Subject: Latch toggle clamp for our transport cases

Hello,

We build heavy transport cases with gasketed lids and need a latch toggle clamp, supplied with its catch. The clamp goes on the body and the catch on the lid, on two faces in one plane. Our crews must shut the lid in one pull of a lever, without tools. We need 100,000 sets a year and are aiming for 4.50 dollars a set.

Shut, each clamp must hold 8.5 kN without permanent set. It should squeeze the gasket with 2 kN for no more than 100 N at the hand. The lid may stand 50 mm ajar when the pull begins. When shut it may sit up to 2 mm proud of the body, and the clamp must still stay locked, also on the road.

Case sizes and gaskets vary, so the pull length must adjust by at least 30 mm. Crews carry only the 13 mm spanner for our M8 screws. The same M8 screws will fix the clamp and the catch.

Clamp and catch together, shut, must fit in 340 mm length, 80 mm width and 75 mm height above the mounting face. Gloved fingers need 40 mm under the handle. Crews often open the clamp with just two fingers, so give them something to pull on. A set should weigh no more than 800 g without screws.

The cases stand in damp stores and ride on open trucks.

Regards,
Case Engineering

The designer's answer:

**What the pull does to the clamp**

The brief asks for 8.5 kN held. I size the load path at 9.7 kN, 14% more. The pull runs from the catch through a tension link to a pin on the handle, then through the handle to its pivot, and down into the screws. When the clamp is shut, the pin lies behind the pivot. The link is therefore in tension, but the piece of handle between pin and pivot is in compression. That piece tends to buckle, so it needs the most care.

**A link that passes the pivot**

A single central rod with a hook would be the simplest link. When shut, though, it has to run forward past the pivot, which stands on the centreline. So the link is a U-bolt with legs 52 mm apart, one on each side, and its crossbar drops into the catch.

The legs are M8, because the crews' 13 mm spanner then fits the nuts. Each leg carries 4,850 N on 36.6 mm² of thread, or 133 MPa. The crossbar is worse off. The hooks bear 17 mm from the centre and the legs pull at 26 mm. As a simple beam that is 4,850 × 9 / 35.8 = 1,220 MPa in 7.14 mm wire. The bends make the legs share the moment, and I estimate 720 MPa in the bar and 840 MPa in the bends, still to be tested. Class 8.8 yields at 640 MPa, so the bolt is 23MnB4 tempered to class 10.9, which yields at 940 MPa.

**Crank length and draw**

The pull starts with the handle leaning 27.5° forward of upright. A 45 mm crank then draws the loop 57 mm at the shortest link and 59 mm at the longest. From the same start a 35 mm crank would draw only 46 mm at the shortest, short of the 50 mm asked. The grip ends about 178 mm behind the pivot, a lever ratio near 4 at the tip.

**Staying locked with a proud lid**

The handle stops 3° past dead centre, with the cross pin 2.4 mm below the pivot. Any pull then presses the pin harder onto its stop. The catch holds the crossbar 26 mm above the mounting face, level with the pivot, so the 3° is the same at every link length.

A proud lid raises the crossbar and uses up the margin. At the shortest link the crossbar sits 48 mm in front of the pivot, so the lock is lost at 48 × tan 3° = 2.5 mm. With 1° it would be lost at 0.8 mm, which fails the brief.

The stop is a low shoulder on the base, 16.9 mm high, where the pin lands. It is part of the blanked edge and costs no extra piece.

**A base from two L-sections**

The pivot needs a stiff upright on the centreline and feet on both sides. One folded piece would need a 180° fold. At an inside radius equal to the 4 mm strip, its two walls would stand 8 mm apart and widen everything around them. Two mirrored L-sections, spot welded back to back, give a solid 8 mm web. Each foot is 30 mm wide and takes two M8 screws.

The feet set the thickness. In 3 mm strip I estimate that they would yield locally, at the rear end of the fold, from 6.5 to 9 kN. The 4 mm strip adds 38 g to the set.

**A handle that spreads, then closes**

A straight handle would lie at pivot height and leave about 10 mm for fingers. The shank is therefore raised, with its top edge 44.5 mm above the pivot line.

The handle is also two mirrored 3 mm pressings. They straddle the web at the pivot, step out 5.2 mm each to the cross pin, and meet again along the shank. The step puts the middle of each cheek 15 mm from its leg. Without it the arm would be 20.2 mm, and the stress in the pin would rise from 190 to 255 MPa. The ends turn outward as two horns for the two-finger pull.

The step has a price: compressed cheeks want to spread further. Small lugs, staked up on the pin outside each cheek, tie them together. For a step of 6.2 mm, which a 6 mm web would need, I estimate 330 to 345 MPa in the cheeks at 9.7 kN, against 355 MPa for S355. The 5.2 mm step bends them somewhat less.

**Pivot and cross pin**

If the rivet were set straight onto the web, it would pinch the handle. A hardened bush, 8.6 mm long in the 8 mm web, takes the clamping and turns in the web. The 8.9 mm rivet is sheared in two planes: 4,850 / 62.2 = 78 MPa.

The cross pin is 15.75 mm in diameter. A turned pin with flats for the nuts would seat them better, but the price aim decides for a plain round pin, headed and then drilled in one jig.

**Making 100,000 a year**

- Base halves, handle halves and catch: progressive dies. This asks for bend radii of at least the strip thickness and holes clear of the bends. Forgings would need machining that the price does not allow.
- Bush, rivet and pin: cold headed. The rivet's tail stays hollow so that it can be rolled over.
- U-bolt: wire close to the M8 pitch diameter, so that the threads are rolled without turning, then bent and heat treated.
- Grip: soft PVC moulded over the welded and plated handle, with 1.5° of draft.
- Steel pieces: zinc plated against the damp, the welded ones after welding.
- Bought: two ISO 4032 M8 nuts and two ISO 7040 M8 lock nuts.

**Assembly**

1. Weld and plate the base; weld and plate the handle, then mould the grip on.
2. Put the greased bush in the web and lower the handle over it. Each cheek is formed 0.5 mm clear of the bush.
3. Push the rivet through and roll its tail, which draws the cheeks onto the bush.
4. Slide in the cross pin and stake its lugs.
5. Run the plain nuts onto the U-bolt, pass the legs through the pin and fit the lock nuts.
6. Pack the clamp with its catch.

**Check against the brief**

- 8.5 kN without permanent set: to be tested. In plain proportion the 4 mm strip lifts the onset of yield in the feet from 6.5 kN to 6.5 × 4/3 = 8.7 kN. That is short of my 9.7 kN and a thin margin on an estimate, so a sample must be pulled to 8.5 kN and measured for set.
- 2 kN for 100 N: to be tested. With the full 2 kN already present 5° before centre, the link passes 2.6 mm from the pivot at its longest. That takes 5.1 Nm, plus about 4.1 Nm of friction at a coefficient of 0.15, or 64 N at 145 mm. A soft gasket that loads up earlier needs more.
- 50 mm ajar, shut in one pull without tools: met. The draw is 57 mm at the shortest link. Almost 7 mm of it goes in passing under the catch's hooks, which leaves just 50 mm. Starting with the handle 35° forward instead of 27.5° adds 6 mm.
- Locked with the lid 2 mm proud: met, about 2.4 mm at the shortest link with play taken up.
- Staying shut on the road: missed. At the shortest link a lid 2 mm proud leaves only 0.4 mm of lock, so before release the handle needs a second catch that snaps in as it shuts and yields to two fingers, at some cost. Its shape, its grip on the handle and the force that frees it have to be worked out and tried on the road; the model doesn't have it.
- 30 mm adjustment: met, 35.8 mm.
- 13 mm spanner: met, it fits all four nuts.
- M8 screws: met, with six 8.5 mm holes. The catch's two screws sit between walls 30 mm apart and are easier to drive with a socket.
- 340 × 80 × 75 mm: met, 306 × 69 × 67 mm at the longest link.
- 40 mm for fingers: met, about 48 mm.
- Two-finger opening: to be tested, with the second catch fitted; the horns span about 40 mm.
- 800 g: met as drawn, 717 g, which leaves 83 g for the second catch.
- Damp: to be tested.
- 4.50 dollars: not costed. The blanked stop, headed pin, rolled threads and standard nuts serve it.

Other trade-offs remain. The cheeks have little reserve above 9.7 kN. The nuts bed into the round pin by up to 0.2 mm when first tightened, so they need retightening. The open handle has no stop of its own: the folded-back loop comes down on the catch.

design.py (build123d, millimetres) builds the pieces and their assembly, and ends with product, the parts list, where each made piece names the folder of its shop programs. Its other words: bodies: what moves as one, the first standing still; joins: how the copies of a body hold; joints: a tree, each at 0 in the pose drawn; after: joints that move first; holds_by: the pair that keeps a setting, or hand, or load; stops: copies that meet at the end of a range; order: each copy with the way it comes from, and how far; show: about six seconds of the product at work; stands: false if it is held, hung or bolted down; mounted: what a wall, door or bench holds; set: formed after fitting; comes_out: pulls right out; hosted: borne by the machine named in part_of; part_of: the larger machine; yearly: how many are made in a year; spec: the ratings, loads, sizes and flows of such a product.

FILE: design.py
"""Pull-action latch toggle clamp with a U-bolt, standing open. The catch lies toward -y; the handle closes toward +y."""

from math import acos, asin, cos, degrees, radians, sin, sqrt, tan

from build123d import *


RATING = 9700
LEAN = 28.5  # of the open handle, from upright
OVERTRAVEL = 3  # of the shut handle, past dead centre

# Stampings
SHEET, BASE_SHEET, K_FACTOR = 3, 4, 0.4  # the handle's strip, and the base's, thicker for the sake of its feet
FOLD_R = BASE_SHEET  # no tighter than the strip is thick
MOUNT_HOLE = 8.5  # for M8 screws
PLAY = 0.25  # off each shaft that turns in punched holes

# Base halves
BASE_L, FOOT_W, FOOT_R = 56, 30, 4
HOLE_X, HOLE_Y = 21, 19
PIVOT_Y, PIVOT_Z, EAR_R = -14, 26, 12
EAR_FRONT, EAR_BACK = 7, 43  # slopes, from upright and from level; the front one starts above the fold
SHOULDER_R = 1.5  # its corner is the stop for the cross pin

# Pivot: a semi-tubular rivet clamps the handle on a bush, which turns in the webs
BUSH_HOLE, BUSH_L, BUSH_EDGE = 12, 2 * BASE_SHEET + 0.6, 0.4  # longer than the webs, so that the handle stays free
FORK_SPRING = 0.5  # each cheek is formed this far clear of the bush, to go over it, and the rivet draws it on
RIVET_BORE, ROLL_D, ROLL_H = 6, 12.5, 1.6
RIVET_HOLE, HEAD_D, HEAD_H, HEAD_R = 9, 14, 2.5, 2
BORE_DEPTH, BORE_POINT = 0.5, 1  # the shank is solid where it is sheared
BUSH_D, RIVET_D, RIVET_GRIP = BUSH_HOLE - PLAY, RIVET_HOLE - 0.1, BUSH_L + 2 * SHEET

# Handle halves: x from the pivot through the cross pin, y toward the top edge, z out from the seam
CRANK, PIN_HOLE, NOSE, NOSE_R = 45, 16, 10.5, 10
CHEEK_Z, JOGGLE_R = 9.5, 7
SPREAD_X, SPREAD = 11, 17.5  # first bend and slope of the ramp out to the cheek
CLOSE_X, CLOSE, CLOSE_LEAN = 60, 22, 30  # the same for the ramp back to the seam, and its slant
SHANK_TOP = 44.5
HEEL, THROAT, KNEE, WAIST = (57, -13, 12), (79, 29, 12), (70, SHANK_TOP, 14), (36, 11, 30)  # corners: x, y, radius
FORK_X, FORK, HORN_L = 162.5, 72, 5
FORK_R, HORN_W, BEAD_L = 8, 12, 3.5  # the steel under the grip, and the weld in the root of the fork

# Grip
SKIN, GRIP_R, GRIP_X, GRIP_SLANT = 1.5, 2, 114, 12
DRAFT = 1.5
GRIP_MID = SHANK_TOP - HORN_W / 2

# Cross pin, U-bolt and nuts
PIN_D, PIN_L, PIN_CHAMFER, LEG_HOLE = PIN_HOLE - PLAY, 69, 0.5, 8.5
# A lug is staked up on the back of the pin outside each cheek: the pin ties the cheeks under load, and keeps the loop central
LUG_X, LUG_L, LUG_H, LUG_ARC = CHEEK_Z + SHEET + 0.1, 2.5, 1, 50
NUT_Z = PIN_D / 2
THREAD, PITCH, THREAD_L = 8, 1.25, 72  # M8 x 1.25, rolled
WIRE = 25.4 * 9 / 32  # the stock size nearest the pitch diameter
LEGS, LOOP_L, LOOP_R, TIP_CHAMFER = 52, 148, 7, 0.5
NUT_AF, NUT_H, NUT_CHAMFER = 13, 6.8, 1  # ISO 4032 M8
COLLAR_D, LOCK_NUT_H = 12.2, 9.2  # ISO 7040 M8
REACH, SLACK = 112.5, 16.5  # from the pin's axis to the crossbar's; from the pin to the lock nuts
BACK_OFF = REACH - LOOP_L + THREAD_L - NUT_Z - NUT_H - 2 * PITCH  # full thread over the plain nuts
RUN_OFF = LOOP_L - REACH - NUT_Z - SLACK  # from the lock nuts' faces to the tips

# Catch, bolted to the lid that the clamp draws shut
CATCH_T, CATCH_FRONT, CATCH_BACK, CATCH_R = 4, 42, 24, 4
CATCH_W = LEGS - 2 * LOOP_R  # the hooks bear at the ends of the straight crossbar
CATCH_HOLES = (-32, 12)  # from the seat; the front screw holds the tipping moment
SEAT_Z = PIVOT_Z  # level with the pivot, so that the overtravel is the same at every reach
SEAT_R, SEAT_W, HOOK_H, HOOK_L, HOOK_BACK, LEDGE_L, SKIRT_H = 3.7, 7.5, 6, 3, 12, 14, 12
HOOKS_X = [side * (CATCH_W - CATCH_T) / 2 for side in (-1, 1)]
LID_GAP = 50  # the lid stands ajar

# The shoulder's height sets the overtravel
OVERHANG = PIVOT_Y + CRANK * cos(radians(OVERTRAVEL)) - BASE_L / 2 + SHOULDER_R
SHOULDER_Z = PIVOT_Z - CRANK * sin(radians(OVERTRAVEL)) - sqrt((PIN_D / 2 + SHOULDER_R) ** 2 - OVERHANG**2) + SHOULDER_R


def outline(corners):
    """A face from corners (x, y, radius)."""
    with BuildSketch(mode=Mode.PRIVATE) as sketch:
        Polygon(*[corner[:2] for corner in corners], align=None)
        for x, y, r in corners:
            if r:
                fillet(sketch.vertices().sort_by_distance((x, y, 0))[0], r)
    return sketch.face()


def web_corners(bottom):
    """The base's web in y and z: a low shoulder behind, and two slopes that touch the ear."""
    front, back = radians(EAR_FRONT), radians(EAR_BACK)
    peak = Vector(PIVOT_Y, PIVOT_Z) + Vector(sin(front) - cos(back), sin(back) + cos(front)) * (EAR_R / cos(front - back))
    return [(BASE_L / 2, bottom, 0), (BASE_L / 2, SHOULDER_Z, SHOULDER_R),
            (peak.X + (peak.Y - SHOULDER_Z) / tan(back), SHOULDER_Z, SHOULDER_R), (peak.X, peak.Y, EAR_R),
            (-BASE_L / 2, peak.Y - (peak.X + BASE_L / 2) / tan(front), 0), (-BASE_L / 2, bottom, 0)]


def make_right_base():
    top = PIVOT_Z + 2 * EAR_R
    with BuildPart() as base:
        with BuildSketch(Plane.XZ):
            add(outline([(0, 0, FOLD_R + BASE_SHEET), (FOOT_W, 0, 0), (FOOT_W, BASE_SHEET, 0),
                         (BASE_SHEET, BASE_SHEET, FOLD_R), (BASE_SHEET, top, 0), (0, top, 0)]))
        extrude(amount=BASE_L / 2, both=True)
        with BuildSketch(Plane.YZ):
            add(outline(web_corners(0)))
            with Locations((PIVOT_Y, PIVOT_Z)):
                Circle(BUSH_HOLE / 2, mode=Mode.SUBTRACT)
        extrude(amount=FOOT_W, mode=Mode.INTERSECT)
        fillet(base.edges().filter_by(Axis.Z).group_by(Axis.X)[-1], FOOT_R)
        with Locations((HOLE_X, HOLE_Y), (HOLE_X, -HOLE_Y)):
            Hole(MOUNT_HOLE / 2)
    return base.part


def make_left_base():
    return mirror(make_right_base(), Plane.YZ)


def allowance(angle, radius, thickness=SHEET):
    """Length of a bend in the flat."""
    return radians(abs(angle)) * (radius + K_FACTOR * thickness)


def joggle(at, lean, angle, height):
    """Two opposite bends that step the sheet by height, and how much longer the flat is for it."""
    a, arcs, zone = radians(abs(angle)), 2 * JOGGLE_R + SHEET, allowance(angle, JOGGLE_R)
    ramp = (height - arcs * (1 - cos(a))) / sin(a)
    way = Vector(1, 0).rotate(Axis.Z, lean)
    bends = [(at, lean, angle, JOGGLE_R), (at + way * (ramp + zone), lean, -angle, JOGGLE_R)]
    return bends, way * (ramp * (1 - cos(a)) + 2 * zone - arcs * sin(a))


def shifted(by, *corners):
    return [(x + by.X, y + by.Y, r) for x, y, r in corners]


# The handle's flat blank, up to the fork
SPREAD_BENDS, CHEEK_SHIFT = joggle(Vector(SPREAD_X, 0), 0, SPREAD, CHEEK_Z - BUSH_L / 2)
CLOSE_BENDS, CLOSE_SHIFT = joggle(Vector(CLOSE_X, 0) + CHEEK_SHIFT, CLOSE_LEAN, -CLOSE, CHEEK_Z)
SHANK_SHIFT = CHEEK_SHIFT + CLOSE_SHIFT
HANDLE_CORNERS = [(-NOSE, NOSE, NOSE_R), (-NOSE, -NOSE, NOSE_R), *shifted(CHEEK_SHIFT, HEEL),
                  *shifted(SHANK_SHIFT, THROAT, (FORK_X, SHANK_TOP - HORN_W, 0), (FORK_X, SHANK_TOP, 0), KNEE),
                  *shifted(CHEEK_SHIFT, WAIST)]


def fold(blank, bends):
    """The flats and bends of a blank that is bent in turn at each (point, slant of the line, angle, radius)."""
    solids, place = [], Location()
    for at, lean, angle, radius in bends:
        zone = allowance(angle, radius)
        hinge = Location(at, lean) * Pos(-zone / 2, 0, SHEET + radius if angle > 0 else -radius)
        solids.append(place * Solid.extrude(blank.split(Plane(hinge * Rot(0, 90, 0)), Keep.BOTTOM), (0, 0, SHEET)))
        sections = []
        for part in (0, 0.25, 0.5, 0.75, 1):
            cut = Plane(hinge * Pos(zone * part, 0) * Rot(0, 90, 0))
            bent = place * hinge * Rot(0, -angle * part, 0) * Pos(-zone * part, 0) * hinge.inverse()
            rest = blank.split(cut, Keep.TOP)
            edge = rest.edges().sort_by(Axis(cut.origin, cut.z_dir))[0]
            sections.append(bent * Face.extrude(edge, (0, 0, SHEET)).outer_wire())
        solids.append(Solid.make_loft(sections))
        blank, place = rest, bent
    return [*solids, place * Solid.extrude(blank, (0, 0, SHEET))]


def horn(section):
    """One prong of the forked end: the section runs round the bend, straight on, and round the tip."""
    root = Plane((FORK_X, GRIP_MID, SHEET / 2), (0, 1, 0), (1, 0, 0))
    middle = FORK_R + SHEET / 2
    bent = Plane(root.location * Pos(0, middle) * Rot(-FORK, 0, 0) * Pos(0, -middle))
    tip = bent.offset(HORN_L)
    with BuildPart(mode=Mode.PRIVATE) as prong:
        revolve(root * section, Axis(root.origin + (0, 0, middle), (0, -1, 0)), FORK)
        extrude(bent * section, HORN_L, bent.z_dir)
        revolve(tip * section.split(Plane.YZ, Keep.TOP), Axis(tip.origin, -tip.y_dir), 180)
    return prong.part


def make_right_handle():
    with BuildSketch() as blank:
        add(outline(HANDLE_CORNERS))
        Circle(RIVET_HOLE / 2, mode=Mode.SUBTRACT)
        with Locations(Vector(CRANK, 0) + CHEEK_SHIFT):
            Circle(PIN_HOLE / 2, mode=Mode.SUBTRACT)
    with BuildPart() as handle:
        with Locations((0, 0, BUSH_L / 2)):
            add(fold(blank.face(), SPREAD_BENDS + CLOSE_BENDS))
        add(horn(Face.make_rect(HORN_W, SHEET)))
    return handle.part


def make_left_handle():
    return mirror(make_right_handle(), Plane.XY)


def welded_handle():
    return [make_right_handle(), make_left_handle(), Pos(FORK_X, GRIP_MID) * Box(2 * BEAD_L, HORN_W, SHEET)]


def grip_section(half, bottom=SHANK_TOP - HORN_W):
    """The skin round steel that is 2 x half thick, about the parting line."""
    up, down, side, slope = HORN_W / 2 + SKIN, GRIP_MID - bottom + SKIN, half + SKIN, tan(radians(DRAFT))
    right = [(up, side - up * slope, GRIP_R), (0, side, 0), (-down, side - down * slope, GRIP_R)]
    return outline([(u, -v, r) for u, v, r in right[::-1]] + right)


def grip_body():
    with BuildPart() as grip:
        add(horn(grip_section(SHEET / 2)))
        mirror(about=Plane.XY)
        for x, bottom in (THROAT[:2], (FORK_X, SHANK_TOP - HORN_W)):
            with BuildSketch(Plane((x, GRIP_MID, 0), (0, 1, 0), (1, 0, 0))):
                add(grip_section(SHEET, bottom))
        loft(ruled=True)
        with BuildSketch():  # the slanted mouth
            Polygon((0, 0), (GRIP_X + SHANK_TOP * tan(radians(GRIP_SLANT)), 0), (GRIP_X, SHANK_TOP), (GRIP_X, 2 * SHANK_TOP), align=None)
        extrude(amount=CHEEK_Z, both=True, mode=Mode.SUBTRACT)
    return grip.part


def make_grip():
    body, steel = grip_body(), welded_handle()
    with BuildPart() as grip:
        add(body)
        add(steel, mode=Mode.SUBTRACT)
    return grip.part


def make_bush():
    with BuildPart() as bush:
        Cylinder(BUSH_D / 2, BUSH_L)
        chamfer(bush.edges().filter_by(GeomType.CIRCLE), BUSH_EDGE)
        Hole(RIVET_HOLE / 2)
    return bush.part


# The rivet from the floor of its bore round the head to the shank: r, and z from the face under the head
RIVET_BODY = [(RIVET_BORE / 2, BORE_DEPTH - RIVET_GRIP), (0, BORE_DEPTH + BORE_POINT - RIVET_GRIP),
              (0, HEAD_H), (HEAD_D / 2, HEAD_H), (HEAD_D / 2, 0), (RIVET_D / 2, 0)]


def make_rivet():
    mouth, rim = (RIVET_BORE / 2, -RIVET_GRIP), (ROLL_D / 2, -RIVET_GRIP)
    with BuildPart() as rivet:
        with BuildSketch(Plane.XZ) as section:
            with BuildLine():
                Polyline(mouth, *RIVET_BODY, (RIVET_D / 2, -RIVET_GRIP), rim)
                SagittaArc(rim, mouth, ROLL_H)  # the tail, rolled over
            make_face()
            fillet(section.vertices().sort_by_distance((HEAD_D / 2, HEAD_H, 0))[0], HEAD_R)
        revolve(axis=Axis.Z)
    return rivet.part


def pin_blank():
    with BuildPart() as pin:
        Cylinder(PIN_D / 2, PIN_L, rotation=(0, 90, 0))
        chamfer(pin.edges().filter_by(GeomType.CIRCLE), PIN_CHAMFER)
        with GridLocations(LEGS, 0, 2, 1):
            Hole(LEG_HOLE / 2)
    return pin.part


def make_cross_pin():
    r, root = PIN_D / 2, LUG_X + LUG_L
    lug = [(LUG_X, r), (root, r), (root - LUG_L / 2, r + LUG_H), (LUG_X, r + LUG_H)]
    dent = [(root, r), (root + LUG_L / 2, r - LUG_H), (root + 3 * LUG_L / 2, r)]  # left by the staking punch
    with BuildPart() as pin:
        add(pin_blank())
        for corners, mode in ((lug, Mode.ADD), (dent, Mode.SUBTRACT)):
            with BuildSketch(Plane.XY.rotated((-LUG_ARC / 2, 0, 0))):
                Polygon(*corners, align=None)
                mirror(about=Plane.YZ)
            revolve(axis=Axis.X, revolution_arc=LUG_ARC, mode=mode)
    return pin.part


def make_u_bolt():
    with BuildPart() as bolt:
        with BuildLine(Plane.XZ) as path:
            FilletPolyline((-LEGS / 2, 0), (-LEGS / 2, LOOP_L), (LEGS / 2, LOOP_L), (LEGS / 2, 0), radius=LOOP_R)
        with BuildSketch(), Locations((-LEGS / 2, 0)):
            Circle(WIRE / 2)
        sweep(path=path.line)
        with BuildSketch(), GridLocations(LEGS, 0, 2, 1):
            Circle(THREAD / 2)
        extrude(amount=THREAD_L)
        chamfer(bolt.edges().group_by(Axis.Z)[0], TIP_CHAMFER)
    return bolt.part


def make_nut():
    with BuildPart() as nut:
        Cylinder(NUT_AF / 2 / cos(radians(30)), NUT_H, align=(Align.CENTER, Align.CENTER, Align.MIN))
        chamfer(nut.edges().filter_by(GeomType.CIRCLE), NUT_CHAMFER)
        with BuildSketch():
            RegularPolygon(NUT_AF / 2, 6, major_radius=False)
            Circle(THREAD / 2, mode=Mode.SUBTRACT)
        extrude(amount=NUT_H, mode=Mode.INTERSECT)
    return nut.part


def make_lock_nut():
    with BuildPart() as nut:
        add(make_nut())
        with BuildSketch(Plane.XY.offset(NUT_H)):
            Circle(COLLAR_D / 2)
            Circle(THREAD / 2, mode=Mode.SUBTRACT)
        extrude(amount=LOCK_NUT_H - NUT_H)
        fillet(nut.edges().group_by(Axis.Z)[-1].sort_by(SortBy.RADIUS)[-1], NUT_CHAMFER)
    return nut.part


def hook_corners(bottom):
    """A wall of the catch in y and z, about the seat: the loop lands on the ledge and is drawn under the hook."""
    ledge, roof = SEAT_Z - SEAT_W / 2, SEAT_Z + SEAT_W / 2
    return [(CATCH_BACK, bottom, 0), (CATCH_BACK, SKIRT_H, CATCH_R), (HOOK_BACK, roof + HOOK_H, CATCH_R),
            (-HOOK_L, roof + HOOK_H, CATCH_R), (-HOOK_L, roof, CATCH_R / 2), (SEAT_R, roof, SEAT_R), (SEAT_R, ledge, SEAT_R),
            (-LEDGE_L, ledge, CATCH_R), (-CATCH_FRONT, SKIRT_H, CATCH_R), (-CATCH_FRONT, bottom, 0)]


def make_catch():
    side, inner, top = CATCH_W / 2, CATCH_W / 2 - CATCH_T, 2 * SEAT_Z
    with BuildPart() as catch:
        with BuildSketch(Plane.XZ):
            add(outline([(0, 0, 0), (side, 0, CATCH_R + CATCH_T), (side, top, 0), (inner, top, 0), (inner, CATCH_T, CATCH_R), (0, CATCH_T, 0)]))
            mirror(about=Plane.YZ)
        extrude(amount=CATCH_FRONT, both=True)
        with BuildSketch(Plane.YZ):
            add(outline(hook_corners(0)))
        extrude(amount=CATCH_W, both=True, mode=Mode.INTERSECT)
        with Locations([(0, y) for y in CATCH_HOLES]):
            Hole(MOUNT_HOLE / 2)
    return catch.part


# The linkage: lift turns the handle and swing the loop, in degrees forward from the open pose
PIVOT, LINK = Vector(0, PIVOT_Y, PIVOT_Z), REACH + SLACK


def pin_at(lift):
    return PIVOT + Vector(0, 0, CRANK).rotate(Axis.X, lift - LEAN)


def swing_to(lift, height):
    """The swing that brings the drawn-out loop to this height, in front of the base."""
    return degrees(acos((height - pin_at(lift).Z) / LINK)) - lift


def loop_y(lift):
    return pin_at(lift).Y - LINK * sin(radians(lift + swing_to(lift, SEAT_Z)))


def drawing(lift):
    """The joints while the loop lies on the catch."""
    return {"lift": lift, "swing": swing_to(lift, SEAT_Z), "lid": max(0, loop_y(lift) - loop_y(SHUT) + LID_GAP)}


SHUT = LEAN - 90 - OVERTRAVEL
OPEN = 104.5  # the loop, folded back to the grip, comes down on the catch just before the handle's knee meets the lid
SWING_BACK = degrees(asin((SHANK_TOP + SKIN + WIRE / 2) / LINK)) - LEAN  # the loop lies on the grip
STROKE = [*range(56, -65, -8), SHUT]
TURNS = 360 / PITCH  # degrees of a nut for each mm
CATCH_Y = loop_y(SHUT) - (SEAT_R - WIRE / 2) - LID_GAP
PIN = pin_at(0)
LEG_AT = {1: PIN - (LEGS / 2, 0, 0), 2: PIN + (LEGS / 2, 0, 0)}

if __name__ == "__main__":
    on_handle = Location(Plane(PIVOT, PIN - PIVOT, (1, 0, 0)))
    nut, lock_nut = make_nut(), make_lock_nut()
    assembly = Compound(children=[
        Location() * make_left_base(),  # Left base-1
        Location() * make_right_base(),  # Right base-1
        on_handle * make_left_handle(),  # Left handle-1
        on_handle * make_right_handle(),  # Right handle-1
        on_handle * make_grip(),  # Grip-1
        on_handle * make_bush(),  # Bush-1
        on_handle * Pos(0, 0, RIVET_GRIP / 2) * make_rivet(),  # Rivet-1
        Pos(PIN) * make_cross_pin(),  # Cross pin-1
        Pos(PIN + (0, 0, REACH - LOOP_L)) * make_u_bolt(),  # U-bolt-1
        *[Pos(leg + (0, 0, NUT_Z)) * nut for leg in LEG_AT.values()],  # Nut
        *[Pos(leg - (0, 0, NUT_Z + SLACK)) * Rot(180, 0, 30) * lock_nut for leg in LEG_AT.values()],  # Lock nut
        Pos(0, CATCH_Y, 0) * make_catch(),  # Catch-1
    ])

stamped = {"material": "structural steel S355", "finish": "zinc steel"}  # in its cold-forming grade, S355MC
backed_off = {"swing": 90, **{f"jam {n}": BACK_OFF * TURNS for n in LEG_AT}}  # the loop level, the plain nuts run back
product = {
    "name": "Latch toggle clamp with U-bolt",
    "yearly": 100000,
    "pieces": {
        "Left base": {"folder": "left_base", **stamped},
        "Right base": {"folder": "right_base", **stamped},
        "Left handle": {"folder": "left_handle", **stamped},
        "Right handle": {"folder": "right_handle", **stamped},
        "Grip": {"folder": "grip", "material": "PVC", "finish": "#c41a24 plastic"},  # soft, plasticised PVC
        "Bush": {"folder": "bush", "material": "case-hardening steel 16MnCr5", "finish": "zinc steel"},
        "Rivet": {"folder": "rivet", "material": "cold-heading steel C10C", "finish": "zinc steel", "set": True},
        "Cross pin": {"folder": "cross_pin", "material": "cold-heading steel C10C", "finish": "zinc steel", "set": True},
        "U-bolt": {"folder": "u_bolt", "material": "bolt steel 23MnB4", "finish": "zinc steel"},  # class 10.9, for the rated pull
        "Nut": {"bought": "ISO4032 M8", "finish": "zinc steel"},
        "Lock nut": {"bought": "nylon-insert nut ISO 7040 M8, class 8", "finish": "zinc steel", "material": "steel", "grams": 6,
                     "threads": [{"male": False, "d": THREAD, "pitch": PITCH, "from": [0, 0, 0], "to": [0, 0, NUT_H]}]},
        "Catch": {"folder": "catch", **stamped},
    },
    "bodies": {
        "base": ["Left base-1", "Right base-1"],
        "handle": ["Left handle-1", "Right handle-1", "Grip-1", "Bush-1", "Rivet-1"],
        "pin": ["Cross pin-1"],
        "loop": ["U-bolt-1"],
        **{f"{kind.lower()} {n}": [f"{kind}-{n}"] for kind in ("Nut", "Lock nut") for n in LEG_AT},
        "catch": ["Catch-1"],
    },
    "joins": [
        ["Left base-1", "Right base-1", "weld"],  # spot welds through the webs
        ["Left handle-1", "Right handle-1", "weld"],  # spot welds along the shank and a bead in the fork, under the grip
        ["Grip-1", "Left handle-1", "overmould"],
        ["Grip-1", "Right handle-1", "overmould"],
        ["Rivet-1", "Left handle-1", "stake"],
    ],
    "joints": [
        # The handle swings freely and falls to its stop; shut, the pull of the loop holds it there, past centre
        {"name": "lift", "type": "hinge", "on": "base", "moves": "handle", "at": PIVOT, "axis": [1, 0, 0],
         "range": [SHUT, OPEN], "after": {"reach": SLACK, "swing": SWING_BACK + 0.2}, "holds_by": "posed"},
        # The loop swings freely and falls on the grip or the catch
        {"name": "swing", "type": "hinge", "on": "handle", "moves": "pin", "at": PIN, "axis": [1, 0, 0],
         "range": [SWING_BACK, swing_to(SHUT, WIRE / 2)], "after": {"reach": SLACK, "lift": SHUT}, "holds_by": "posed"},
        {"name": "reach", "type": "slide", "on": "pin", "moves": "loop", "at": PIN, "axis": [0, 0, 1],
         "range": [-BACK_OFF, SLACK], "after": backed_off, "holds_by": "hand"},
        *[{"name": f"jam {n}", "type": "screw", "on": "loop", "moves": f"nut {n}", "at": leg, "axis": [0, 0, 1], "pitch": PITCH,
           "range": [-SLACK * TURNS, BACK_OFF * TURNS], "after": {"reach": SLACK}} for n, leg in LEG_AT.items()],
        *[{"name": f"adjust {n}", "type": "screw", "on": "loop", "moves": f"lock nut {n}", "at": leg, "axis": [0, 0, 1], "pitch": PITCH,
           "range": [-RUN_OFF * TURNS, (SLACK + BACK_OFF) * TURNS], "comes_out": True, "after": {**backed_off, "reach": -BACK_OFF}} for n, leg in LEG_AT.items()],
        # The catch moves with the lid, which swings on the case's own hinges; its last stretch is taken as straight
        {"name": "lid", "type": "slide", "on": "base", "moves": "catch", "at": [0, CATCH_Y, 0], "axis": [0, 1, 0],
         "range": [0, max(drawing(lift)["lid"] for lift in STROKE)], "hosted": True},
    ],
    "stops": [
        {"joint": "lift", "at": SHUT, "between": ["Cross pin-1", "Left base-1"]},
        {"joint": "lift", "at": OPEN, "between": ["U-bolt-1", "Catch-1"]},
        {"joint": "swing", "at": SWING_BACK, "between": ["U-bolt-1", "Grip-1"]},
        {"joint": "reach", "at": -BACK_OFF, "between": ["Nut-1", "Cross pin-1"]},
        {"joint": "reach", "at": SLACK, "between": ["Lock nut-1", "Cross pin-1"]},
    ],

    "order": [
        {"put": ["Left base-1"]},
        {"put": ["Right base-1"], "from": [1, 0, 0], "travel": 20},
        {"put": ["Bush-1"], "from": [1, 0, 0], "travel": 20},  # greased, into the welded and plated base
        {"group": "handle", "steps": [
            {"put": ["Left handle-1"]},
            {"put": ["Right handle-1"], "from": [1, 0, 0], "travel": 20},
            {"put": ["Grip-1"], "from": PIN - PIVOT, "travel": 70}]},  # not slid on, but moulded over the welded and plated handle
        {"put": ["@handle"], "from": [0, 0, 1], "travel": 40},
        {"put": ["Rivet-1"], "from": [1, 0, 0], "travel": 25},
        {"put": ["Cross pin-1"], "from": [-1, 0, 0], "travel": 60},  # then staked against both cheeks
        {"group": "loop", "steps": [
            {"put": ["U-bolt-1"]},
            {"put": ["Nut-1", "Nut-2"], "from": [0, 0, -1], "travel": 60}]},
        {"put": ["@loop"], "from": [0, 0, 1], "travel": 60},
        {"put": ["Lock nut-1", "Lock nut-2"], "from": [0, 0, -1], "travel": 12},
        {"put": ["Catch-1"], "from": [0, 0, 1], "travel": 40},  # packed with the clamp, and bolted on by the installer
    ],
    "show": [
        {"move": {"reach": SLACK}, "seconds": 0.4},
        {"move": {f"jam {n}": -SLACK * TURNS for n in LEG_AT}, "seconds": 0.8},
        {"move": {"lift": STROKE[0], "swing": swing_to(STROKE[0], 2 * SEAT_Z)}, "seconds": 1},
        {"move": drawing(STROKE[0]), "seconds": 0.5},
        *[{"move": drawing(lift), "seconds": 0.16, "steady": True} for lift in STROKE[1:]],
        {"move": drawing(SHUT), "seconds": 1},
    ],
    "spec": {
        "grams": 717,
        # The holding capacity, locked. Both hooks bear at once
        "loads": [*[{"on": "Catch-1", "newtons": RATING / 2, "way": [0, 1, 0], "at": [x, CATCH_Y + SEAT_R, SEAT_Z]} for x in HOOKS_X],
                  *[{"on": "U-bolt-1", "newtons": RATING / 2, "way": [0, 0, 1], "at": PIN + (x, 0, REACH)} for x in HOOKS_X],
                  {"on": "Cross pin-1", "newtons": RATING, "way": PIVOT - PIN, "at": PIN},
                  {"joint": "lift", "newtons": 150}],
    },
    "part_of": "transport case",
    "stands": False,
    "mounted": ["Left base-1", "Right base-1", "Catch-1"],  # by the installer's six M8 screws and washers
}
